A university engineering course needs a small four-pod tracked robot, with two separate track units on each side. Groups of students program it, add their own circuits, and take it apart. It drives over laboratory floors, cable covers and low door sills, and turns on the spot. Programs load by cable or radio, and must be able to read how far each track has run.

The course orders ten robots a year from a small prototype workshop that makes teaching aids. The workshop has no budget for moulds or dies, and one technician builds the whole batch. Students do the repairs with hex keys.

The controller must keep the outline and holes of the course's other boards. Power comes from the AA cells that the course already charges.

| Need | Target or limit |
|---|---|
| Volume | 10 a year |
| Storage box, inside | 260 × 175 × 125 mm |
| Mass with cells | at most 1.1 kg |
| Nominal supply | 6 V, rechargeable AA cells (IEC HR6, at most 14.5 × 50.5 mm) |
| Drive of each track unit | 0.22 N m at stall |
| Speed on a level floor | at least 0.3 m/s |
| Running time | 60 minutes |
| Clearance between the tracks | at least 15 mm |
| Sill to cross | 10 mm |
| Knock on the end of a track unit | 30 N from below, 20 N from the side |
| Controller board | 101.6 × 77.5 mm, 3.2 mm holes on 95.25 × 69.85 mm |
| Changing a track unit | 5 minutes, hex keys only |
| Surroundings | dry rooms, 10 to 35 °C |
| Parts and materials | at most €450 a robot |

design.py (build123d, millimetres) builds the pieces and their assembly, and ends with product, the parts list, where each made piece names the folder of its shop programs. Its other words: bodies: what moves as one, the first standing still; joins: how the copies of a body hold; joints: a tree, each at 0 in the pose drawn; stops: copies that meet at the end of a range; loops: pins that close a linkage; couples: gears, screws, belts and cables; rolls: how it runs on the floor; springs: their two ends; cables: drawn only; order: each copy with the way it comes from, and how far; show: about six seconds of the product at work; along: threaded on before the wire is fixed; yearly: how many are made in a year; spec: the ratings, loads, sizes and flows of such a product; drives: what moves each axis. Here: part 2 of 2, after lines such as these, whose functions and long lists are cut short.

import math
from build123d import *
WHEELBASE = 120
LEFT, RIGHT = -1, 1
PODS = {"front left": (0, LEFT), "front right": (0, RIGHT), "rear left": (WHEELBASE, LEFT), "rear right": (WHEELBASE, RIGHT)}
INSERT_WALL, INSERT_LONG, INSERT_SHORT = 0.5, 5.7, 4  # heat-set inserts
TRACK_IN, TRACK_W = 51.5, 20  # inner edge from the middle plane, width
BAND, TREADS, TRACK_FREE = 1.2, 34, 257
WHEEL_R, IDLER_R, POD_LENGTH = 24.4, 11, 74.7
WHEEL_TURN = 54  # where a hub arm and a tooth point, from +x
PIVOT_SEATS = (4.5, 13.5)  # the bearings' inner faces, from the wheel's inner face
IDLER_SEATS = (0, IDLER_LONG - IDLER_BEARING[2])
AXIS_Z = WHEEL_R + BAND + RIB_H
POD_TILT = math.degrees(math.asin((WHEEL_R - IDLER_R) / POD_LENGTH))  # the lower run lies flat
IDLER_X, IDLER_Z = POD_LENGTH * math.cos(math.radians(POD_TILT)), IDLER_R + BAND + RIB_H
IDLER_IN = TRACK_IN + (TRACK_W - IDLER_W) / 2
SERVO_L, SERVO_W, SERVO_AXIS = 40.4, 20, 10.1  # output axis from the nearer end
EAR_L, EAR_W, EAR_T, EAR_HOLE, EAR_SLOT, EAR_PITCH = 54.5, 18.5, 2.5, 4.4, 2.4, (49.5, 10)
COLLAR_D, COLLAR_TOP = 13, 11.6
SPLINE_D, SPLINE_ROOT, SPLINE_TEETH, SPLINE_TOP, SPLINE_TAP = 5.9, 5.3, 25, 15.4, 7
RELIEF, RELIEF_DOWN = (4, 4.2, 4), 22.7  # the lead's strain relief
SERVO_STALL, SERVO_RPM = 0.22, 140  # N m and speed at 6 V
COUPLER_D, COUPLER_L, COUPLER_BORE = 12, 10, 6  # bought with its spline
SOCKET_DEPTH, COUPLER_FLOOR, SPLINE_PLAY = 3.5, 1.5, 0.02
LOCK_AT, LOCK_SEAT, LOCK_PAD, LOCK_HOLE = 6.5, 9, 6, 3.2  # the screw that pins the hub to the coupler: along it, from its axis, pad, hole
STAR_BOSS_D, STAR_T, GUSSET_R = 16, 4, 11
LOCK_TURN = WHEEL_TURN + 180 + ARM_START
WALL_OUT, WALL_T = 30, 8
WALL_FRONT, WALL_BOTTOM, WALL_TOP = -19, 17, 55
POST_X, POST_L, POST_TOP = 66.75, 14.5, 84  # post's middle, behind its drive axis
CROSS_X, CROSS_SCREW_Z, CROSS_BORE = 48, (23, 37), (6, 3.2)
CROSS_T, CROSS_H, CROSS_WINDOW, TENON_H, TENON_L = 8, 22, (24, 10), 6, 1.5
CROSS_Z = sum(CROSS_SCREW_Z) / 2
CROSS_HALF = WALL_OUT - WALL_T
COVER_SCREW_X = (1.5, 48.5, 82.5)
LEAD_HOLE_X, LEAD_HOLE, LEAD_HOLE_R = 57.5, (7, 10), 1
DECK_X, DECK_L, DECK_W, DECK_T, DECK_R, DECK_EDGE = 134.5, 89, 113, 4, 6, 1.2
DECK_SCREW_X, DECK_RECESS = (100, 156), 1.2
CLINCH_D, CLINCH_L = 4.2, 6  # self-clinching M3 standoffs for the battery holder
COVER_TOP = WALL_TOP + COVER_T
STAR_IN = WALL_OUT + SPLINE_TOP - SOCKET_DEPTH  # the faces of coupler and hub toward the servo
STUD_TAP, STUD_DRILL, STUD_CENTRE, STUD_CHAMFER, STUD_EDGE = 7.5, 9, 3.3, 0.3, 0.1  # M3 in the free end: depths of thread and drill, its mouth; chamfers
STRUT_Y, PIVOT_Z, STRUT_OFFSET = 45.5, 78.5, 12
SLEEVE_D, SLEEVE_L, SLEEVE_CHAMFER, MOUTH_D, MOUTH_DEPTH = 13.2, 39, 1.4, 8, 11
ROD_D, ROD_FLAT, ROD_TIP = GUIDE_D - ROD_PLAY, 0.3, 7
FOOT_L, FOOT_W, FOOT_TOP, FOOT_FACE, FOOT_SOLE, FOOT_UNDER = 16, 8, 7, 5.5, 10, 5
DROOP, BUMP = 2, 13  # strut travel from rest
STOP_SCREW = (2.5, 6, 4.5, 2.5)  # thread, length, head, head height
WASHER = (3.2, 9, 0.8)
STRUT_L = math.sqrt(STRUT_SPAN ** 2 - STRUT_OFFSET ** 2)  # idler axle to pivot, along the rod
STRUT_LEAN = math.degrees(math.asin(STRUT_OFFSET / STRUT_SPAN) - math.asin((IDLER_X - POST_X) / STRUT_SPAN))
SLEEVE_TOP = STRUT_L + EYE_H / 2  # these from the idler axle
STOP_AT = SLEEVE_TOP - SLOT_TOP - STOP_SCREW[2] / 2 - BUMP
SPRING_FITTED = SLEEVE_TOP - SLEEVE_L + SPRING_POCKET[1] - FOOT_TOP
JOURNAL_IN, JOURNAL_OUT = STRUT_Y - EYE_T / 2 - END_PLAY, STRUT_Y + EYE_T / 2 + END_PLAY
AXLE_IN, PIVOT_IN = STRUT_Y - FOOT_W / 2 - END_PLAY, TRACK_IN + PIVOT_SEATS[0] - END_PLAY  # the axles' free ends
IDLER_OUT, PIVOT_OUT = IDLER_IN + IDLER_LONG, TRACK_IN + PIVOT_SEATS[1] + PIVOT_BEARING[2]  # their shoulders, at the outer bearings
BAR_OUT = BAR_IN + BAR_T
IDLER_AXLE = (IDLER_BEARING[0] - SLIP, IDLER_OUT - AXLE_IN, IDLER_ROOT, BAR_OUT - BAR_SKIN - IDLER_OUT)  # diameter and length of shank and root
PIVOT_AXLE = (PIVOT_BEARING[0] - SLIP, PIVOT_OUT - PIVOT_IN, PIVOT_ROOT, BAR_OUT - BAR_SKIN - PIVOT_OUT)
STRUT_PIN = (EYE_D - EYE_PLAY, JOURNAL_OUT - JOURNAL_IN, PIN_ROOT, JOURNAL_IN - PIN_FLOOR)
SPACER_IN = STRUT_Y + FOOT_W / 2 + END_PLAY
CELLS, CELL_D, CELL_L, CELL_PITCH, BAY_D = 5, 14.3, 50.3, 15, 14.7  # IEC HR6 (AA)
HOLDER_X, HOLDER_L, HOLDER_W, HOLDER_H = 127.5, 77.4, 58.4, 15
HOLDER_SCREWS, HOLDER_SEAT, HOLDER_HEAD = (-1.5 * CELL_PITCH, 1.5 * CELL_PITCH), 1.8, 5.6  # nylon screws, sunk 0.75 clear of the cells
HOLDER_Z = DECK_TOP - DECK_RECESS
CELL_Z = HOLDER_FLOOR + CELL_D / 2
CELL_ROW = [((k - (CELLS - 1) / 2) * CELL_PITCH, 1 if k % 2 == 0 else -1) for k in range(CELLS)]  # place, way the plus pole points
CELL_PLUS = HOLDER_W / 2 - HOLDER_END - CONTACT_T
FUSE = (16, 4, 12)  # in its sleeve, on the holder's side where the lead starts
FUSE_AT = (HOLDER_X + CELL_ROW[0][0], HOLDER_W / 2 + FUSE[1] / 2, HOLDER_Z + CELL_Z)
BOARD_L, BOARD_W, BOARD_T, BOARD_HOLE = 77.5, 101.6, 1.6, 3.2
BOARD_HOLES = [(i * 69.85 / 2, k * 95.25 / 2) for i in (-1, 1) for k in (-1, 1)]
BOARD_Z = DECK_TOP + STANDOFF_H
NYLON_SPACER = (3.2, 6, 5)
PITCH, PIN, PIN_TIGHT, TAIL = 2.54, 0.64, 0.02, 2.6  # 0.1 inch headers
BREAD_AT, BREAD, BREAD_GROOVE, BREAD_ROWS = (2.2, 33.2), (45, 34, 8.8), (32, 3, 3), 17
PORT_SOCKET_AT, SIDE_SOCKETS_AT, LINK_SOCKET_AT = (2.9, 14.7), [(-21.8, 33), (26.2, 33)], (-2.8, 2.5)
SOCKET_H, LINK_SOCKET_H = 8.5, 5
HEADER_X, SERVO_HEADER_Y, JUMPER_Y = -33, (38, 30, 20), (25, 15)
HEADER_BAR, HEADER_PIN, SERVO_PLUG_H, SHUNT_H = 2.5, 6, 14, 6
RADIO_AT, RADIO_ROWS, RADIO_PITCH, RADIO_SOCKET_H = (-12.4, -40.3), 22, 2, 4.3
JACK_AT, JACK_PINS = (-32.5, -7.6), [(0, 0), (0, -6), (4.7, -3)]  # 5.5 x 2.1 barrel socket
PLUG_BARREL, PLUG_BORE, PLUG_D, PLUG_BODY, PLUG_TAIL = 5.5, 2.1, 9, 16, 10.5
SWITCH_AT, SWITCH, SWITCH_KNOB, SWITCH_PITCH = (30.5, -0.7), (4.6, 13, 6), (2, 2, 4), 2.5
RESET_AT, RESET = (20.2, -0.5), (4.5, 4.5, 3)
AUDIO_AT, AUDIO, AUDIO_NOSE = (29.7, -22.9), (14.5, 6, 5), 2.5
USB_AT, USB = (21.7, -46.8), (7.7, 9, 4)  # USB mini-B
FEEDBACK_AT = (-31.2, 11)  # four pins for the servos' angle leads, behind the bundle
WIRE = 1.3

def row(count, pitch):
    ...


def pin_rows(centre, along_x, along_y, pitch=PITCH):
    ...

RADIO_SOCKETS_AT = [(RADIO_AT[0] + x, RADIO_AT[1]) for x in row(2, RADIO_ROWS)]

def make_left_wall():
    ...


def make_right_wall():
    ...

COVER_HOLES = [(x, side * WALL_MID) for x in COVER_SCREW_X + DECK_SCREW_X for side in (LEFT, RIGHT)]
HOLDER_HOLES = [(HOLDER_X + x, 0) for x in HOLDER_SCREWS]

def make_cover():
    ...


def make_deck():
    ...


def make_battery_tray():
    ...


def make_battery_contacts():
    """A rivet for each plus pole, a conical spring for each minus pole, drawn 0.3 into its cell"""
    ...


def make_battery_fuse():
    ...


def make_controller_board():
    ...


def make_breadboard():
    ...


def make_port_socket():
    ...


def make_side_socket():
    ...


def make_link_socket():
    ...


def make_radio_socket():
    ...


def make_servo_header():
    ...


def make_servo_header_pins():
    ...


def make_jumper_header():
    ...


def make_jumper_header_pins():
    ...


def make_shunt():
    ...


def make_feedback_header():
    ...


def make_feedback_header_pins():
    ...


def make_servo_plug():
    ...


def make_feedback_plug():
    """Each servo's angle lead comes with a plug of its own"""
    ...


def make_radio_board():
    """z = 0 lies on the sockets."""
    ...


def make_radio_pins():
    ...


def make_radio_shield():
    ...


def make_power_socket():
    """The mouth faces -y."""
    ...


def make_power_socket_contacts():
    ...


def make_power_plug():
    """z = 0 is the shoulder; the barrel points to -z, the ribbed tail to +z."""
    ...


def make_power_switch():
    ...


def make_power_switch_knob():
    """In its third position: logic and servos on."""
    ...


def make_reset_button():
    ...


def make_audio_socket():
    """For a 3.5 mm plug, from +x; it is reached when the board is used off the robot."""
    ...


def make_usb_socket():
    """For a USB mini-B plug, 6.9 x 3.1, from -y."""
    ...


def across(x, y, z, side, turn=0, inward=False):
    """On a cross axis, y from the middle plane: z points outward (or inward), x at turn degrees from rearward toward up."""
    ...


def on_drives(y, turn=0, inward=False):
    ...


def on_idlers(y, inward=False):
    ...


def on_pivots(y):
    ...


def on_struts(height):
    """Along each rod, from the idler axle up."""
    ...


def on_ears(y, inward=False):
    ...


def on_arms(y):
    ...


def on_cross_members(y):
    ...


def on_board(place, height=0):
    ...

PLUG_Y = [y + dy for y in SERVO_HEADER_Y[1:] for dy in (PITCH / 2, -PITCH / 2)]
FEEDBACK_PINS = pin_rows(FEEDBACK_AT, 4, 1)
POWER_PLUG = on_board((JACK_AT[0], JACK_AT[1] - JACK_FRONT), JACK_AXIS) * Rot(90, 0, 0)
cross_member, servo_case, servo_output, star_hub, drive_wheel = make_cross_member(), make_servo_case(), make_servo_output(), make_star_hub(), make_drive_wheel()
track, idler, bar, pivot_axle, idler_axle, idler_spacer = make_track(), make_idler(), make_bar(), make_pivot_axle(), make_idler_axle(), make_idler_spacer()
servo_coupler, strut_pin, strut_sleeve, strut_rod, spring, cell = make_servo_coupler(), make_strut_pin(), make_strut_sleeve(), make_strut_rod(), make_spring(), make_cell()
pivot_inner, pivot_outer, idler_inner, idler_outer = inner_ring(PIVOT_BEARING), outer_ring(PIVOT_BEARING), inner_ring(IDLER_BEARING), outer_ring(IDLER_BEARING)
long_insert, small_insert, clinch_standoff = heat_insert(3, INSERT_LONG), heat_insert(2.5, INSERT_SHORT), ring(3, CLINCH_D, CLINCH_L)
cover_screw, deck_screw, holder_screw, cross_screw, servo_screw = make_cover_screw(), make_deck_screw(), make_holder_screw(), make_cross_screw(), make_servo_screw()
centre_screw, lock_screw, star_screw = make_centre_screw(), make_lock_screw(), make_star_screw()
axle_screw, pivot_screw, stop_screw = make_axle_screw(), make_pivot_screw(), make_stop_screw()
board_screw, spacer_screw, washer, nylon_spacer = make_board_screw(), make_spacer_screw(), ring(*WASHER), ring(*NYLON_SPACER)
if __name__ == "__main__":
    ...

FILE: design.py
    servo_header, servo_pins, jumper_header, jumper_pins = make_servo_header(), make_servo_header_pins(), make_jumper_header(), make_jumper_header_pins()
    side_socket, radio_socket, servo_plug, feedback_plug, shunt = make_side_socket(), make_radio_socket(), make_servo_plug(), make_feedback_plug(), make_shunt()
    assembly = Compound(children=[
        across(0, WALL_OUT - WALL_T, 0, LEFT) * make_left_wall(),  # Left wall-1
        across(0, WALL_OUT - WALL_T, 0, RIGHT) * make_right_wall(),  # Right wall-1
        *[Plane.YZ.location * Pos(0, CROSS_Z, x + CROSS_X - CROSS_T / 2) * cross_member for x in (0, WHEELBASE)],  # Cross member
        Pos(0, 0, WALL_TOP) * make_cover(),  # Cover-1
        *[Pos(x, y, COVER_TOP) * Rot(180, 0, 0) * clinch_standoff for x, y in HOLDER_HOLES],  # Clinch standoff
        Pos(DECK_X, 0, COVER_TOP) * make_deck(),  # Deck-1
        *[Pos(x, y, WALL_TOP) * long_insert for x, y in COVER_HOLES],  # Wall insert
        *[place * long_insert for place in on_cross_members(CROSS_HALF)],  # Cross insert
        *[on_board(place, -BOARD_T) * long_insert for place in BOARD_HOLES],  # Deck insert
        *[place * cross_screw for place in on_cross_members(WALL_OUT - CROSS_BORE[1])],  # Cross screw
        *[Pos(x, y, COVER_TOP) * cover_screw for x, y in COVER_HOLES if x in COVER_SCREW_X],  # Cover screw
        *[Pos(x, y, HOLDER_Z) * deck_screw for x, y in COVER_HOLES if x in DECK_SCREW_X],  # Deck screw
        *[place * servo_case for place in on_drives(WALL_OUT)],  # Servo case
        *[place * servo_output for place in on_drives(WALL_OUT, LOCK_TURN)],  # Servo output
        *[place * long_insert for place in on_ears(WALL_OUT - WALL_T, inward=True)],  # Servo insert
        *[place * servo_screw for place in on_ears(WALL_OUT + EAR_T)],  # Servo screw
        *[place * servo_coupler for place in on_drives(STAR_IN, LOCK_TURN)],  # Servo coupler
        *[place * centre_screw for place in on_drives(WALL_OUT + SPLINE_TOP + COUPLER_FLOOR)],  # Centre screw
        *[place * star_hub for place in on_drives(STAR_IN, LOCK_TURN)],  # Star hub
        *[place * Pos(LOCK_SEAT, 0, LOCK_AT) * Rot(0, 90, 0) * lock_screw for place in on_drives(STAR_IN, LOCK_TURN)],  # Lock screw
        *[place * drive_wheel for place in on_drives(TRACK_IN, WHEEL_TURN)],  # Drive wheel
        *[place * small_insert for place in on_arms(TRACK_IN)],  # Wheel insert
        *[place * star_screw for place in on_arms(TRACK_IN - STAR_T)],  # Star screw
        *[place * Pos(0, 0, z) * pivot_outer for place in on_drives(TRACK_IN) for z in PIVOT_SEATS],  # Pivot bearing outer ring
        *[place * Pos(0, 0, z) * pivot_inner for place in on_drives(TRACK_IN) for z in PIVOT_SEATS],  # Pivot bearing inner ring
        *[place * bar for place in on_drives(BAR_OUT, -POD_TILT, inward=True)],  # Bar
        *[place * pivot_axle for place in on_drives(PIVOT_OUT, inward=True)],  # Pivot axle
        *[place * axle_screw for pair in zip(on_drives(PIVOT_IN, inward=True), on_idlers(AXLE_IN, inward=True)) for place in pair],  # Axle screw
        *[place * idler for place in on_idlers(IDLER_IN)],  # Idler
        *[place * Pos(0, 0, z) * idler_outer for place in on_idlers(IDLER_IN) for z in IDLER_SEATS],  # Idler bearing outer ring
        *[place * Pos(0, 0, z) * idler_inner for place in on_idlers(IDLER_IN) for z in IDLER_SEATS],  # Idler bearing inner ring
        *[place * idler_axle for place in on_idlers(IDLER_OUT, inward=True)],  # Idler axle
        *[place * idler_spacer for place in on_idlers(SPACER_IN)],  # Idler spacer
        *[Pos(x, side * (TRACK_IN + TRACK_W / 2), AXIS_Z) * Rot(90, 0, -POD_TILT) * track for x, side in PODS.values()],  # Track
        *[place * strut_pin for place in on_pivots(JOURNAL_IN)],  # Strut pin
        *[place * washer for place in on_pivots(JOURNAL_OUT)],  # Pivot washer
        *[place * pivot_screw for place in on_pivots(JOURNAL_OUT + WASHER[2])],  # Pivot screw
        *[place * strut_sleeve for place in on_struts(SLEEVE_TOP)],  # Strut sleeve
        *[place * strut_rod for place in on_struts(0)],  # Strut rod
        *[place * spring for place in on_struts(FOOT_TOP)],  # Spring
        *[place * Pos(ROD_D / 2 - ROD_FLAT, 0) * Rot(0, 90, 0) * stop_screw for place in on_struts(STOP_AT)],  # Stop screw
        Pos(HOLDER_X, 0, HOLDER_Z) * make_battery_tray(),  # Battery tray-1
        Pos(HOLDER_X, 0, HOLDER_Z) * make_battery_contacts(),  # Battery contacts-1
        Pos(*FUSE_AT) * make_battery_fuse(),  # Battery fuse-1
        *[Pos(x, y, HOLDER_Z + HOLDER_SEAT) * holder_screw for x, y in HOLDER_HOLES],  # Holder screw
        *[Pos(HOLDER_X + x, way * (CELL_PLUS - CELL_L), HOLDER_Z + CELL_Z) * Rot(-90 * way, 0, 0) * cell for x, way in CELL_ROW],  # Cell
        Pos(DECK_X, 0, BOARD_Z) * make_controller_board(),  # Controller board-1
        *[on_board(place) * board_screw for place in BOARD_HOLES[:2]],  # Board screw
        *[on_board(place) * nylon_spacer for place in BOARD_HOLES[2:]],  # Nylon spacer
        *[on_board(place, NYLON_SPACER[2]) * spacer_screw for place in BOARD_HOLES[2:]],  # Spacer screw
        on_board(BREAD_AT) * make_breadboard(),  # Breadboard-1
        on_board(PORT_SOCKET_AT) * make_port_socket(),  # Port socket-1
        *[on_board(place) * side_socket for place in SIDE_SOCKETS_AT],  # Side socket
        on_board(LINK_SOCKET_AT) * make_link_socket(),  # Link socket-1
        *[on_board(place) * radio_socket for place in RADIO_SOCKETS_AT],  # Radio socket
        *[on_board((HEADER_X, y)) * servo_header for y in SERVO_HEADER_Y],  # Servo header
        *[on_board((HEADER_X, y)) * servo_pins for y in SERVO_HEADER_Y],  # Servo header pins
        *[on_board((HEADER_X, y)) * jumper_header for y in JUMPER_Y],  # Jumper header
        *[on_board((HEADER_X, y)) * jumper_pins for y in JUMPER_Y],  # Jumper header pins
        *[on_board((HEADER_X - PITCH / 2, y), HEADER_BAR) * shunt for y in JUMPER_Y],  # Shunt
        *[on_board((HEADER_X, y), HEADER_BAR) * servo_plug for y in PLUG_Y],  # Servo plug
        on_board(RADIO_AT, RADIO_SOCKET_H) * make_radio_board(),  # Radio board-1
        on_board(RADIO_AT, RADIO_SOCKET_H) * make_radio_pins(),  # Radio pins-1
        on_board(RADIO_AT, RADIO_SOCKET_H) * make_radio_shield(),  # Radio shield-1
        on_board(JACK_AT) * make_power_socket(),  # Power socket-1
        on_board(JACK_AT) * make_power_socket_contacts(),  # Power socket contacts-1
        POWER_PLUG * make_power_plug(),  # Power plug-1
        on_board(SWITCH_AT) * make_power_switch(),  # Power switch-1
        on_board(SWITCH_AT) * make_power_switch_knob(),  # Power switch knob-1
        on_board(RESET_AT) * make_reset_button(),  # Reset button-1
        on_board(AUDIO_AT) * make_audio_socket(),  # Audio socket-1
        on_board(USB_AT) * make_usb_socket(),  # USB socket-1
        on_board(FEEDBACK_AT) * make_feedback_header(),  # Feedback header-1
        on_board(FEEDBACK_AT) * make_feedback_header_pins(),  # Feedback header pins-1
        *[on_board(place, HEADER_BAR) * feedback_plug for place in FEEDBACK_PINS],  # Feedback plug
    ])


# ================================================================ product
def copies(name, first, last=None):
    return [f"{name}-{n}" for n in range(first, (last or first) + 1)]


def of_pod(name, n, each=1):
    """The copies of a piece that belong to pod n."""
    return copies(name, each * (n - 1) + 1, each * n)


def made(name, material, finish, **more):
    return {"folder": name.lower().replace(" ", "_"), "material": material, "finish": finish, **more}


def bought(name, material, finish, grams, **more):
    return {"bought": name, "material": material, "finish": finish, "grams": grams, **more}


def connector(name, sold_as, grams, metal):
    return {name: bought(sold_as, "pbt, glass-filled", "black plastic", grams), f"{name} {metal}": bought(sold_as, "phosphor bronze, gold flash", "gold", round(grams / 6, 2))}


def thread(male, d, pitch, start, end):
    """Along the piece's z."""
    return [{"male": male, "d": d, "pitch": pitch, "from": [0, 0, start], "to": [0, 0, end]}]


def stud_thread(sizes):
    return thread(False, 3, 0.5, sizes[1], sizes[1] - STUD_TAP)


GREY = "#848c91 plastic"
SERVO = "hobby servo standard 41 g, turns on and on, Hall angle feedback, 6 to 8.4 V, 0.22 N m, 140 rpm, 1.2 A"
HOLDER = "battery holder 5 x AA, ABS, 77 x 58 x 15, leads"
RADIO_MODULE = "Wi-Fi module ESP8266, 2 x 10 pins at 2 mm, 3.3 V"
SLIDE_SWITCH = "slide switch DP3T, 3 positions, 13 x 4.6, 30 V 0.3 A"
pieces = {
    **{name: made(name, "PETG", GREY) for name in ("Left wall", "Right wall", "Cross member", "Deck", "Drive wheel", "Bar", "Idler", "Strut sleeve")},
    **{name: made(name, "PA12", GREY) for name in ("Star hub", "Strut rod")},
    "Cover": made("Cover", "aluminium 5052-H32", "aluminium"),
    **{name: made(name, "stainless steel 303", "stainless steel", threads=stud_thread(sizes)) for name, sizes in (("Pivot axle", PIVOT_AXLE), ("Idler axle", IDLER_AXLE), ("Strut pin", STRUT_PIN))},
    "Idler spacer": made("Idler spacer", "brass C360", "brass"),
    "Spring": made("Spring", "stainless steel 304", "stainless steel"),
    "Controller board": made("Controller board", "FR4", "#1c6fb0 plastic"),
    "Servo case": bought(SERVO, "pa6, glass-filled", "black plastic", 40),
    "Servo output": bought(SERVO, "pom", "black plastic", 1, threads=thread(False, 3, 0.5, SPLINE_TOP, SPLINE_TOP - SPLINE_TAP)),
    "Servo coupler": bought("servo shaft coupler, 25T spline to 6 mm, 12 x 10, M3 cross thread", "steel", "zinc steel", 6,
                            threads=[{"male": False, "d": 3, "pitch": 0.5, "from": [COUPLER_D / 2, 0, LOCK_AT], "to": [COUPLER_BORE / 2, 0, LOCK_AT]}]),
    "Track": bought(f"rubber track, endless toothed belt, 65 Shore A, {TREADS} treads, {TRACK_W} wide, {TRACK_FREE} long unstretched", "rubber", "black rubber", 12),
    **{f"Pivot bearing {which} ring": {"bought": "BEARING 686"} for which in ("inner", "outer")},
    **{f"Idler bearing {which} ring": {"bought": "BEARING 685"} for which in ("inner", "outer")},
    **{f"{where} insert": {"bought": f"INSERT M3x{INSERT_LONG}"} for where in ("Wall", "Cross", "Deck", "Servo")},
    "Clinch standoff": {"bought": f"STANDOFF M3x{CLINCH_L}"},
    "Wheel insert": {"bought": "INSERT M2.5x4"},
    **{name: {"bought": size, "finish": "stainless steel"} for name, size in (
        ("Cover screw", "ISO7380 M3x8"), ("Board screw", "ISO7380 M3x8"), ("Spacer screw", "ISO7380 M3x12"), ("Servo screw", "ISO7380 M3x10"), ("Centre screw", "ISO7380 M3x8"),
        ("Pivot screw", "ISO7380 M3x6"), ("Lock screw", "ISO7380 M3x6"), ("Star screw", "ISO7380 M2.5x8"), ("Cross screw", "ISO4762 M3x10"), ("Deck screw", "ISO10642 M3x10"))},
    "Axle screw": bought("flanged button head socket screw ISO7380-2 M3x6", "stainless steel 304", "stainless steel", 0.6, threads=thread(True, 3, 0.5, 0, -6)),
    "Holder screw": bought("countersunk socket screw M3x10, head 5.6, nylon", "pa6", "white plastic", 0.1, threads=thread(True, 3, 0.5, 1.5 - HOLDER_HEAD / 2, -10)),
    "Stop screw": bought("thread-forming socket cap screw DIN7500 E M2.5x6", "steel", "zinc steel", 0.4, threads=thread(True, STOP_SCREW[0], -0.45, 0, -STOP_SCREW[1])),
    "Pivot washer": bought("large or penny washer ISO7093 M3, 9 x 0.8, zinc steel", "mild steel", "zinc steel", 0.35),
    "Nylon spacer": bought("round spacer M3 x 5, bore 3.2, outside 6, nylon", "pa6", "#e6dcc8 plastic", 0.12),
    "Battery tray": bought(HOLDER, "ABS", "black plastic", 16),
    "Battery contacts": bought(HOLDER, "spring steel, nickel plated", "nickel", 3, flexible=True),
    "Battery fuse": bought("resettable fuse 2 A, 16 V, in a PVC shrink sleeve, 16 x 12 x 4", "PVC", "black plastic", 1),
    "Cell": bought("rechargeable cell AA, NiMH HR6, 1.2 V, 2000 mAh", "steel", "#d8d5cf paint", 26),
    "Power plug": bought("DC barrel plug 5.5 x 2.1, moulded on its lead, 24 V 5 A", "PVC", "black plastic", 4),
    "Breadboard": bought("breadboard, 170 points, self-adhesive", "ABS", "white plastic", 13),
    "Port socket": bought("socket strip 1 x 16, 2.54 pitch, 8.5 high, short tails", "pbt and brass", "black plastic", 0.6),
    "Side socket": bought("socket strip 1 x 13, 2.54 pitch, 8.5 high, short tails", "pbt and brass", "black plastic", 0.5),
    "Link socket": bought("socket strip 1 x 5, 2.54 pitch, 5 high, short tails", "pbt and brass", "black plastic", 0.15),
    "Radio socket": bought("socket strip 1 x 10, 2 pitch, 4.3 high, short tails", "pbt and brass", "black plastic", 0.2),
    **connector("Servo header", "pin strip 2 x 3, 2.54 pitch, short tails, 3 A", 0.2, "pins"),
    **connector("Jumper header", "pin strip 1 x 3, 2.54 pitch, short tails, 3 A", 0.1, "pins"),
    **connector("Feedback header", "pin strip 1 x 4, 2.54 pitch, short tails, 3 A", 0.12, "pins"),
    **connector("Power socket", "DC barrel socket 5.5 x 2.1, for boards, 24 V 5 A", 1.2, "contacts"),
    "Shunt": bought("jumper shunt, 2.54 mm pitch, 3 A", "pbt", "black plastic", 0.1),
    "Servo plug": bought("servo plug, 3 poles, 2.54 mm pitch, 3 A", "pbt", "black plastic", 0.4),
    "Radio board": bought(RADIO_MODULE, "FR4", "#4a8fc8 paint", 3),
    "Radio pins": bought(RADIO_MODULE, "brass, gold flash", "gold", 0.3),
    "Radio shield": bought(RADIO_MODULE, "nickel silver", "white paint", 1.2),
    "Power switch": bought(SLIDE_SWITCH, "steel", "nickel", 0.9),
    "Power switch knob": bought(SLIDE_SWITCH, "pom", "black plastic", 0.05),
    "Reset button": bought("tact switch 4.5 x 4.5, surface mount, 12 V 50 mA", "pbt and brass", "black plastic", 0.1),
    "Audio socket": bought("jack socket 3.5 mm, stereo, surface mount", "pbt and brass", "black plastic", 0.6),
    "USB socket": bought("USB mini-B socket, surface mount", "brass", "nickel", 0.7),
    "Feedback plug": bought("servo plug, 1 pole, 2.54 mm pitch, 3 A", "pbt", "black plastic", 0.15),
}

OVER, UNDER, CROSS = [0, 0, 1], [0, 0, -1], [0, -1, 0]  # about CROSS a wheel drives forward and a pod's tail rises
ROD_WAY = [math.sin(math.radians(STRUT_LEAN)), 0, math.cos(math.radians(STRUT_LEAN))]
ROD_BACK = [ROD_WAY[2], 0, -ROD_WAY[0]]
LOCK_WAY = [math.cos(math.radians(LOCK_TURN)), 0, math.sin(math.radians(LOCK_TURN))]


def swing_at(travel):
    """The pod's angle when its strut is pushed in by travel."""
    reach, span = math.hypot(POST_X, PIVOT_Z - AXIS_Z), math.hypot(STRUT_L - travel, STRUT_OFFSET)
    opening = math.acos((POD_LENGTH ** 2 + reach ** 2 - span ** 2) / (2 * POD_LENGTH * reach))
    return round(math.degrees(math.atan2(PIVOT_Z - AXIS_Z, POST_X) - opening) + POD_TILT, 2)


def put(names, way=None, travel=20):
    return {"put": names, "from": way, "travel": travel} if way else {"put": names}


def point(place):
    return [round(v, 3) for v in place.position]


bodies, joins, joints, stops, loops, couples, springs, drives = {"chassis": []}, [], [], [], [], [], [], []
side_steps = {LEFT: [put(["Left wall-1"]), put(copies("Wall insert", 1, 10)[0::2], OVER, 10)], RIGHT: [put(["Right wall-1"]), put(copies("Wall insert", 1, 10)[1::2], OVER, 10)]}
pod_steps = []
for n, (pod, (x, side)) in enumerate(PODS.items(), 1):
    out, inward, wall = [0, side, 0], [0, -side, 0], "Left wall-1" if side == LEFT else "Right wall-1"
    pivot_rings = list(zip(of_pod("Pivot bearing outer ring", n, 2), of_pod("Pivot bearing inner ring", n, 2)))
    idler_rings = list(zip(of_pod("Idler bearing outer ring", n, 2), of_pod("Idler bearing inner ring", n, 2)))
    bodies |= {
        f"{pod} wheel": [f"Drive wheel-{n}", f"Servo output-{n}", f"Servo coupler-{n}", f"Centre screw-{n}", f"Star hub-{n}", f"Lock screw-{n}",
                         *of_pod("Wheel insert", n, 4), *of_pod("Star screw", n, 4), *(o for o, _ in pivot_rings)],
        f"{pod} pod": [f"Bar-{n}", f"Pivot axle-{n}", f"Idler axle-{n}", *of_pod("Axle screw", n, 2), f"Idler spacer-{n}", f"Track-{n}", *(i for _, i in pivot_rings + idler_rings)],
        f"{pod} idler wheel": [f"Idler-{n}", *(o for o, _ in idler_rings)],
        f"{pod} sleeve": [f"Strut sleeve-{n}"],
        f"{pod} rod": [f"Strut rod-{n}", f"Stop screw-{n}", f"Spring-{n}"],
    }
    joins += [[a, b, "press"] for a, b in (  # the knurled inserts are melted in
        *((insert, wall) for insert in of_pod("Servo insert", n, 4)),
        *((insert, f"Cross member-{(n + 1) // 2}") for insert in of_pod("Cross insert", n, 2)), *((insert, f"Drive wheel-{n}") for insert in of_pod("Wheel insert", n, 4)))]
    joins += [[a, b, "press"] for a, b in (  # only the outer rings, which turn, are pressed; the inner rings slip on between the axle's shoulder and its screw
        *((o, f"Drive wheel-{n}") for o, _ in pivot_rings), *((o, f"Idler-{n}") for o, _ in idler_rings),
        (f"Pivot axle-{n}", f"Bar-{n}"), (f"Idler axle-{n}", f"Bar-{n}"), (f"Strut pin-{n}", wall))]
    axis, axle = [x, side * (TRACK_IN + TRACK_W / 2), AXIS_Z], [x + IDLER_X, side * (TRACK_IN + TRACK_W / 2), IDLER_Z]
    joints += [
        {"name": f"{pod} drive", "type": "hinge", "on": "chassis", "moves": f"{pod} wheel", "at": [x, side * (WALL_OUT + COLLAR_TOP), AXIS_Z], "axis": CROSS},
        {"name": f"{pod} swing", "type": "hinge", "on": "chassis", "moves": f"{pod} pod", "at": axis, "axis": CROSS, "range": [swing_at(-DROOP), swing_at(BUMP)], "lifted": True},
        {"name": f"{pod} idler", "type": "hinge", "on": f"{pod} pod", "moves": f"{pod} idler wheel", "at": axle, "axis": CROSS},
        {"name": f"{pod} strut pivot", "type": "hinge", "on": "chassis", "moves": f"{pod} sleeve", "at": [x + POST_X, side * STRUT_Y, PIVOT_Z], "axis": CROSS},
        {"name": f"{pod} strut", "type": "slide", "on": f"{pod} sleeve", "moves": f"{pod} rod", "at": point(on_struts(SLEEVE_TOP - SLEEVE_L / 2)[n - 1]), "axis": ROD_WAY, "range": [-DROOP, BUMP]},
    ]
    stops += [{"joint": f"{pod} swing", "at": swing_at(travel), "between": [f"Stop screw-{n}", f"Strut sleeve-{n}"]} for travel in (-DROOP, BUMP)]
    loops.append({"between": [f"{pod} rod", f"{pod} pod"], "at": point(on_struts(0)[n - 1]), "axis": CROSS})
    couples.append({"follows": f"{pod} idler", "drive": f"{pod} drive", "between": [f"Idler-{n}", f"Drive wheel-{n}"], "belt": f"Track-{n}"})
    springs.append({"copy": f"Spring-{n}", "from": [f"{pod} rod", point(on_struts(FOOT_TOP)[n - 1])], "to": [f"{pod} sleeve", point(on_struts(FOOT_TOP + SPRING_FITTED)[n - 1])]})
    # The servo is sold by its stall torque; a third of it is taken for steady use.
    drives.append({"joint": f"{pod} drive", "by": [f"Servo case-{n}", f"Servo output-{n}"], "rated": round(SERVO_STALL / 3, 3), "peak": SERVO_STALL, "speed": 6 * SERVO_RPM, "brake": False})
    side_steps[side] += [put(of_pod("Servo insert", n, 4), inward, 10), put([f"Strut pin-{n}"], out, 25),
                         put([f"Servo case-{n}", f"Servo output-{n}"], UNDER, 25), put(of_pod("Servo screw", n, 4), out)]
    # A pod is built whole on the bench. It slides onto the coupler and then the strut pin, and comes off after its lock screw and its pivot screw.
    wheel_screw, foot_screw = of_pod("Axle screw", n, 2)
    pod_steps += [
        put([f"Servo coupler-{n}"], out, 10), put([f"Centre screw-{n}"], out),
        {"group": f"{pod} pod set", "steps": [
            put([f"Bar-{n}"]), put([f"Pivot axle-{n}", f"Idler axle-{n}"], inward, 10),
            {"group": f"{pod} wheel set", "steps": [put([f"Drive wheel-{n}"]), put(of_pod("Wheel insert", n, 4), inward, 10),
                                                    put(list(pivot_rings[0]), inward, 12), put(list(pivot_rings[1]), out, 12)]},
            put([f"@{pod} wheel set"], inward), put([wheel_screw], inward, 15), put([f"Star hub-{n}"], inward, 10), put(of_pod("Star screw", n, 4), inward, 15),
            {"group": f"{pod} idler set", "steps": [put([f"Idler-{n}"]), put(list(idler_rings[0]), inward, 10), put(list(idler_rings[1]), out, 10)]},
            put([f"@{pod} idler set"], inward, 35), put([f"Idler spacer-{n}"], inward), put([f"Strut rod-{n}"], inward, 15), put([foot_screw], inward, 10),
            put([f"Spring-{n}"], ROD_WAY, 55), put([f"Strut sleeve-{n}"], ROD_WAY, 35), put([f"Stop screw-{n}"], ROD_BACK, 10)]},
        put([f"@{pod} pod set"], out, 40), put([f"Lock screw-{n}"], LOCK_WAY, 25), put([f"Pivot washer-{n}"], out, 10), put([f"Pivot screw-{n}"], out, 10),
        {"put": [f"Track-{n}"], "in_place": "wound"},  # it is stretched on over the bar
    ]

BOARD = "Controller board-1"
strips = [(f"{name}-{n}", f"{name} {metal}-{n}") for name, metal, count in (("Servo header", "pins", 3), ("Jumper header", "pins", 2), ("Feedback header", "pins", 1), ("Power socket", "contacts", 1))
          for n in range(1, count + 1)]
soldered = [*strips, ("Power switch knob-1", "Power switch-1"), *((part,) for part in (
    "Port socket-1", *copies("Side socket", 1, 2), "Link socket-1", *copies("Radio socket", 1, 2), "Reset button-1", "Audio socket-1", "USB socket-1"))]
# The machine screws also go in with a thread lock that is safe on plastics.
joins += [
    *([standoff, "Cover-1", "press"] for standoff in copies("Clinch standoff", 1, 2)),
    # These inserts are melted in too
    *([f"Wall insert-{n}", "Left wall-1" if n % 2 else "Right wall-1", "press"] for n in range(1, len(COVER_HOLES) + 1)),
    *([insert, "Deck-1", "press"] for insert in copies("Deck insert", 1, 4)),
    *([cell, "Battery tray-1", "snap"] for cell in copies("Cell", 1, CELLS)), ["Battery fuse-1", "Battery tray-1", "glue"],
    *([*unit, "press"] for unit in strips), *([unit[-1], BOARD, "solder"] for unit in soldered), ["Breadboard-1", BOARD, "glue"],
    # Shunts, plugs and the radio are held by their spring contacts, and pull off by hand
    *([f"Shunt-{n}", f"Jumper header pins-{n}", "press"] for n in (1, 2)),
    *([f"Servo plug-{n}", f"Servo header pins-{(n + 3) // 2}", "press"] for n in range(1, 5)),
    *(["Radio pins-1", socket, "press"] for socket in copies("Radio socket", 1, 2)), *([part, "Radio board-1", "solder"] for part in ("Radio pins-1", "Radio shield-1")),
    ["Power plug-1", "Power socket-1", "press"], *([plug, "Feedback header pins-1", "press"] for plug in copies("Feedback plug", 1, 4)),
]
order = [
    *side_steps[LEFT],
    *(step for n in (1, 2) for step in (
        {"group": f"cross member {n}", "steps": [put([f"Cross member-{n}"]), put(of_pod("Cross insert", 2 * n - 1, 2), [0, LEFT, 0], 10), put(of_pod("Cross insert", 2 * n, 2), [0, RIGHT, 0], 10)]},
        put([f"@cross member {n}"], [0, RIGHT, 0]), put(of_pod("Cross screw", 2 * n - 1, 2), [0, LEFT, 0]))),
    {"group": "right side", "steps": side_steps[RIGHT]}, put(["@right side"], [0, RIGHT, 0], 30), put(of_pod("Cross screw", 2, 2) + of_pod("Cross screw", 4, 2), [0, RIGHT, 0]),
    {"group": "cover", "steps": [put(["Cover-1"]), put(copies("Clinch standoff", 1, 2), OVER, 10)]}, put(["@cover"], OVER, 35), put(copies("Cover screw", 1, 6), OVER),
    {"group": "deck", "steps": [put(["Deck-1"]), put(copies("Deck insert", 1, 4), OVER, 10)]}, put(["@deck"], OVER, 35), put(copies("Deck screw", 1, 4), OVER),
    {"group": "battery holder", "steps": [put(["Battery tray-1", "Battery contacts-1"]), put(["Battery fuse-1"], [0, RIGHT, 0], 10)]}, put(["@battery holder"], OVER, 30), put(copies("Holder screw", 1, 2), OVER, 25), put(copies("Cell", 1, CELLS), OVER, 25),
    *pod_steps,
    {"group": "controller", "steps": [
        put([BOARD]), *(put(list(unit), OVER, 15) for unit in soldered), put(["Breadboard-1"], OVER, 15), put(copies("Shunt", 1, 2), OVER, 10),
        put(["Radio board-1", "Radio pins-1", "Radio shield-1"], OVER, 15)]},
    # To change the cells, the board comes off its four screws and is laid forward on the cover; the servos' leads stay plugged in.
    put(["@controller"], OVER, 30), put(copies("Board screw", 1, 2), OVER), put(copies("Nylon spacer", 1, 2), OVER), put(copies("Spacer screw", 1, 2), OVER),
    *(put([plug], OVER, 15) for plug in copies("Feedback plug", 1, 4) + copies("Servo plug", 1, 4)), put(["Power plug-1"], [0, LEFT, 0], 35),
]


def ways(points, first, last):
    """The direction of a cable at each of its points."""
    chords = [(Vector(b) - Vector(a)).normalized() for a, b in zip(points, points[1:])]
    return [Vector(first), *((a + b).normalized() for a, b in zip(chords, chords[1:])), Vector(last)]


def wire(colour, points, first, last, d=WIRE):
    rounded = lambda v: [round(c, 2) for c in Vector(v)]
    return {"d": d, "finish": f"{colour} plastic", "through": [["chassis", rounded(p), rounded(way)] for p, way in zip(points, ways(points, first, last))]}


def ribbon(colours, route, first, last, d=WIRE, end_pitch=None):
    """Wires side by side; route: points, each with the way that the ribbon lies across."""
    points = [p for p, _ in route]
    sides = [(Vector(side) - way * way.dot(Vector(side))).normalized() for (_, side), way in zip(route, ways(points, first, last))]
    pitches = [d] * (len(route) - 1) + [end_pitch or d]
    return [wire(colour, [Vector(p) - side * pitch * k for p, side, pitch in zip(points, sides, pitches)], first, last, d) for colour, k in zip(colours, row(len(colours), 1))]


AHEAD, FLAT, UPRIGHT, SLANT = (-1, 0, 0), (0, 1, 0), (0, 0, 1), (-1, 1, 0)
LEAD_X, LEAD_Y = -SERVO_AXIS - RELIEF[0], WALL_OUT - RELIEF_DOWN

SERVO_ROUTES = {  # from the strain relief, through the cover, to the plug that the number names
    "front left": (0, [((-21, -2.5, 29), UPRIGHT), ((-23.5, 7.5, 32.5), UPRIGHT), ((-21, 15.5, 39), (0, -1, 1)), ((-14.5, 18, 47), (0, -1, 0)), ((-3, 17.5, 50.5), (0, -1, 0)),
                       ((20, 11, 49), UPRIGHT), ((42, 3.5, 47), FLAT), ((52.5, 2.3, 49), FLAT), ((55.9, 2.3, 56), FLAT),
                       ((63, 0.5, 73), SLANT), ((72, -1.5, 90), SLANT), ((83, 0.5, 101), SLANT), ((93, 13, 105), AHEAD), ((100, 26.5, 103), AHEAD)]),
    "front right": (2, [((-20, 9.5, 30), (1, 0, 1)), ((-20, 10.5, 37.5), (1, 0, 0)), ((-15.5, 6, 45), (1, 0, -1)), ((-10, -2, 49), (1, 1, 0)), ((0, -7.5, 49.5), FLAT),
                        ((20, -7, 48), FLAT), ((42, -3, 47), FLAT), ((52.5, -2.3, 49), FLAT), ((55.9, -2.3, 56), FLAT),
                        ((63.5, -4, 74), SLANT), ((73, -7, 92), SLANT), ((86, -5, 105), SLANT), ((97, 5, 107.5), AHEAD), ((101, 17, 103.5), AHEAD)]),
    "rear left": (3, [((92, -7.5, 29), UPRIGHT), ((76, -5, 34), (0, 1, 1)), ((63, -2.5, 42), FLAT), ((58.6, -2.3, 49), FLAT), ((59, -2.3, 56), FLAT),
                      ((66, -5.5, 72), SLANT), ((76, -10.5, 88), SLANT), ((87, -9.5, 100), SLANT), ((97, 1, 104), AHEAD), ((101, 14, 102), AHEAD)]),
    "rear right": (1, [((92, 7.5, 29), UPRIGHT), ((76, 5, 34), (0, 1, 1)), ((63, 2.5, 42), FLAT), ((58.6, 2.3, 49), FLAT), ((59, 2.3, 56), FLAT),
                       ((66, 0, 72), SLANT), ((75, -3, 88), SLANT), ((86, -2, 99), SLANT), ((96, 11, 103), AHEAD), ((100.5, 24.5, 102), AHEAD)]),
}
FEEDBACK_ROUTES = {  # to the cover's hole, and to the pin that the number names
    "front left": (0, [(-20, -2, 28.5), (-20, 9, 36), (-13, 14.5, 43), (0, 15, 44.5), (22, 9, 44), (44, 3.5, 44), (54, 2, 47.5)]),
    "front right": (3, [(-20, 3, 29), (-19.5, -4.5, 34.5), (-13, -10.5, 42), (-2, -12, 45), (22, -8, 44), (44, -3.5, 44), (54, -2, 47.5)]),
    "rear left": (2, [(93, -4, 27), (75, -2, 31.5), (61, -0.7, 39.5), (56.8, -0.7, 47)]),
    "rear right": (1, [(93, 4, 27), (75, 2, 31.5), (61, 0.7, 39.5), (56.8, 0.7, 47)]),
}
# From there the four run side by side behind the bundle
FEEDBACK_ARCH = [((LEAD_HOLE_X, 0, 56), FLAT), ((68, 0.5, 70), SLANT), ((78, -2, 85), SLANT), ((88, -2.5, 95.5), SLANT), ((97.5, 1.5, 100.5), AHEAD), ((102, 8, 100.3), AHEAD)]
# Rails: VIN from five NiMH cells, through a 2 A resettable fuse on their holder, the barrel plug and a series MOSFET that blocks if the poles are wrong.
#   The source has 0.25 ohm, and 7 V charged, 6.5 V at half charge, 6 V nearly flat. At half charge it gives 6.1 V in a skid turn (1.5 A)
#   or to one stalled servo, and 5.4 V to all four stalled (4.3 A, which trips the fuse if it lasts); nearly flat it still gives these 5 V.
#   VSERVO from VIN, through a MOSFET that only the switch's third position turns on: the second position stops the drives.
#   VLOG from VIN or from USB (0.5 A fuse), each through a diode, so that neither feeds the other; on in the second and third positions.
#   +5V 1 A from it, by a step-down converter that runs on down to 3.8 V (VLOG stays over 4.4 V). +3V3 0.5 A from that, for processor and radio.
# Drives: each servo holds its own motor driver and angle sensor; it has no brake.
#   front left: pulses P14, angle P0; rear right: P15, P1; front right: P16, P3; rear left: P17, P2.
#   White, red and black go to the servo headers, yellow to the feedback header beside them.
# Radio: P8 and P7, by the two jumper wires; with SEL high it takes P30, P31 and the reset over from USB, and loads programs.
feedback_ribbon = ribbon(["yellow"] * 4, [*FEEDBACK_ARCH, (point(on_board(FEEDBACK_AT, HEADER_BAR + SERVO_PLUG_H)), AHEAD)], OVER, UNDER, end_pitch=PITCH)
cables = []
for pod, (x, side) in PODS.items():
    plug, route = SERVO_ROUTES[pod]
    route = [((x + LEAD_X, side * (LEAD_Y + WIRE / 2), AXIS_Z), UPRIGHT), *route, (point(on_board((HEADER_X, PLUG_Y[plug]), HEADER_BAR + SERVO_PLUG_H)), AHEAD)]
    cables += ribbon(("white", "red", "black"), route, AHEAD, UNDER, end_pitch=PITCH)
    pole, route = FEEDBACK_ROUTES[pod]
    cables.append(wire("yellow", [(x + LEAD_X, side * (LEAD_Y - WIRE / 2), AXIS_Z), *route, *(p for _, p, _ in feedback_ribbon[pole]["through"])], AHEAD, UNDER))
cables += ribbon(("black", "black"), [(point(POWER_PLUG * Pos(0, 0, PLUG_BODY + PLUG_TAIL)), AHEAD), ((101.5, -54.5, 82.5), AHEAD), ((99, -57, 74), AHEAD), ((94.5, -54, 66), (-1, 0, -1)),
                                      *((p, UNDER) for p in ((90, -44, 63.5), (86.8, -29, 62), (82, -3, 60), (86.5, 22, 61.5), (89.5, 40, 63), (94, 52, 63.5), (101, 54.5, 63.5),
                                                             (112, 49.5, 64), (114.5, 40.5, 65.5), (111.9, 33.8, 67.2), (FUSE_AT[0] + FUSE[0] / 2, *FUSE_AT[1:])))], (0, -1, 0), AHEAD, d=1.6)
for colour, port, link, arch in (("yellow", 7, 0, [(138, 10, 94), (146, -7, 97), (144.5, -17, 97), (136, -18.5, 96), (130.5, -10, 94), (127.3, -1.5, 91)]),
                                 ("#2f5fc0", 8, 1, [(140.8, 10, 94), (149, -7.5, 94), (147, -18, 93), (137.5, -19.5, 92), (132.5, -10.5, 91.5), (129.8, -1.5, 90)])):
    ends = on_board(pin_rows(PORT_SOCKET_AT, 16, 1)[port], SOCKET_H), on_board(pin_rows(LINK_SOCKET_AT, 5, 1)[link], LINK_SOCKET_H)
    cables.append(wire(colour, [point(ends[0]), *arch, point(ends[1])], OVER, UNDER))


def swung(end, travel):
    return {f"{end} {hand} swing": swing_at(travel) if travel else 0 for hand in ("left", "right")}


show = [
    {"move": {"roll": 100}, "seconds": 1},
    {"move": {"roll": 160, **swung("front", BUMP)}, "seconds": 0.7},
    {"move": {"roll": 220, **swung("front", 0)}, "seconds": 0.7},
    {"move": {"roll": 280, **swung("rear", BUMP)}, "seconds": 0.7},
    {"move": {"roll": 340, **swung("rear", 0)}, "seconds": 0.7},
    {"move": {"roll": 0}, "seconds": 2.2},
]

product = {
    "name": "Four-pod tracked teaching robot",
    "yearly": 10,
    "pieces": pieces, "bodies": bodies, "joins": joins, "joints": joints, "stops": stops, "loops": loops, "couples": couples, "springs": springs, "drives": drives,
    # The wheels roll on the inside of their tracks, and these lie on the floor
    "rolls": {"along": [-1, 0, 0], "wheels": [[f"{pod} drive", f"Drive wheel-{n}"] for n, pod in enumerate(PODS, 1)]},
    "cables": cables, "order": order, "show": show,
    "spec": {
        "grams": 870,
        "size": [235, 155, None], "volts": 6,
        "loads": [  # the pods are alike. Stall, and knocks on a tail from below and from the side
            {"joint": "front left drive", "newton_metres": SERVO_STALL},
            {"on": "Idler-1", "newtons": 30, "way": OVER, "at": [round(IDLER_X, 1), -TRACK_IN - TRACK_W / 2, IDLER_Z - IDLER_R]},
            {"on": "Bar-1", "newtons": 20, "way": [0, RIGHT, 0], "at": [round(IDLER_X, 1), -BAR_OUT, IDLER_Z]}],
    },
}
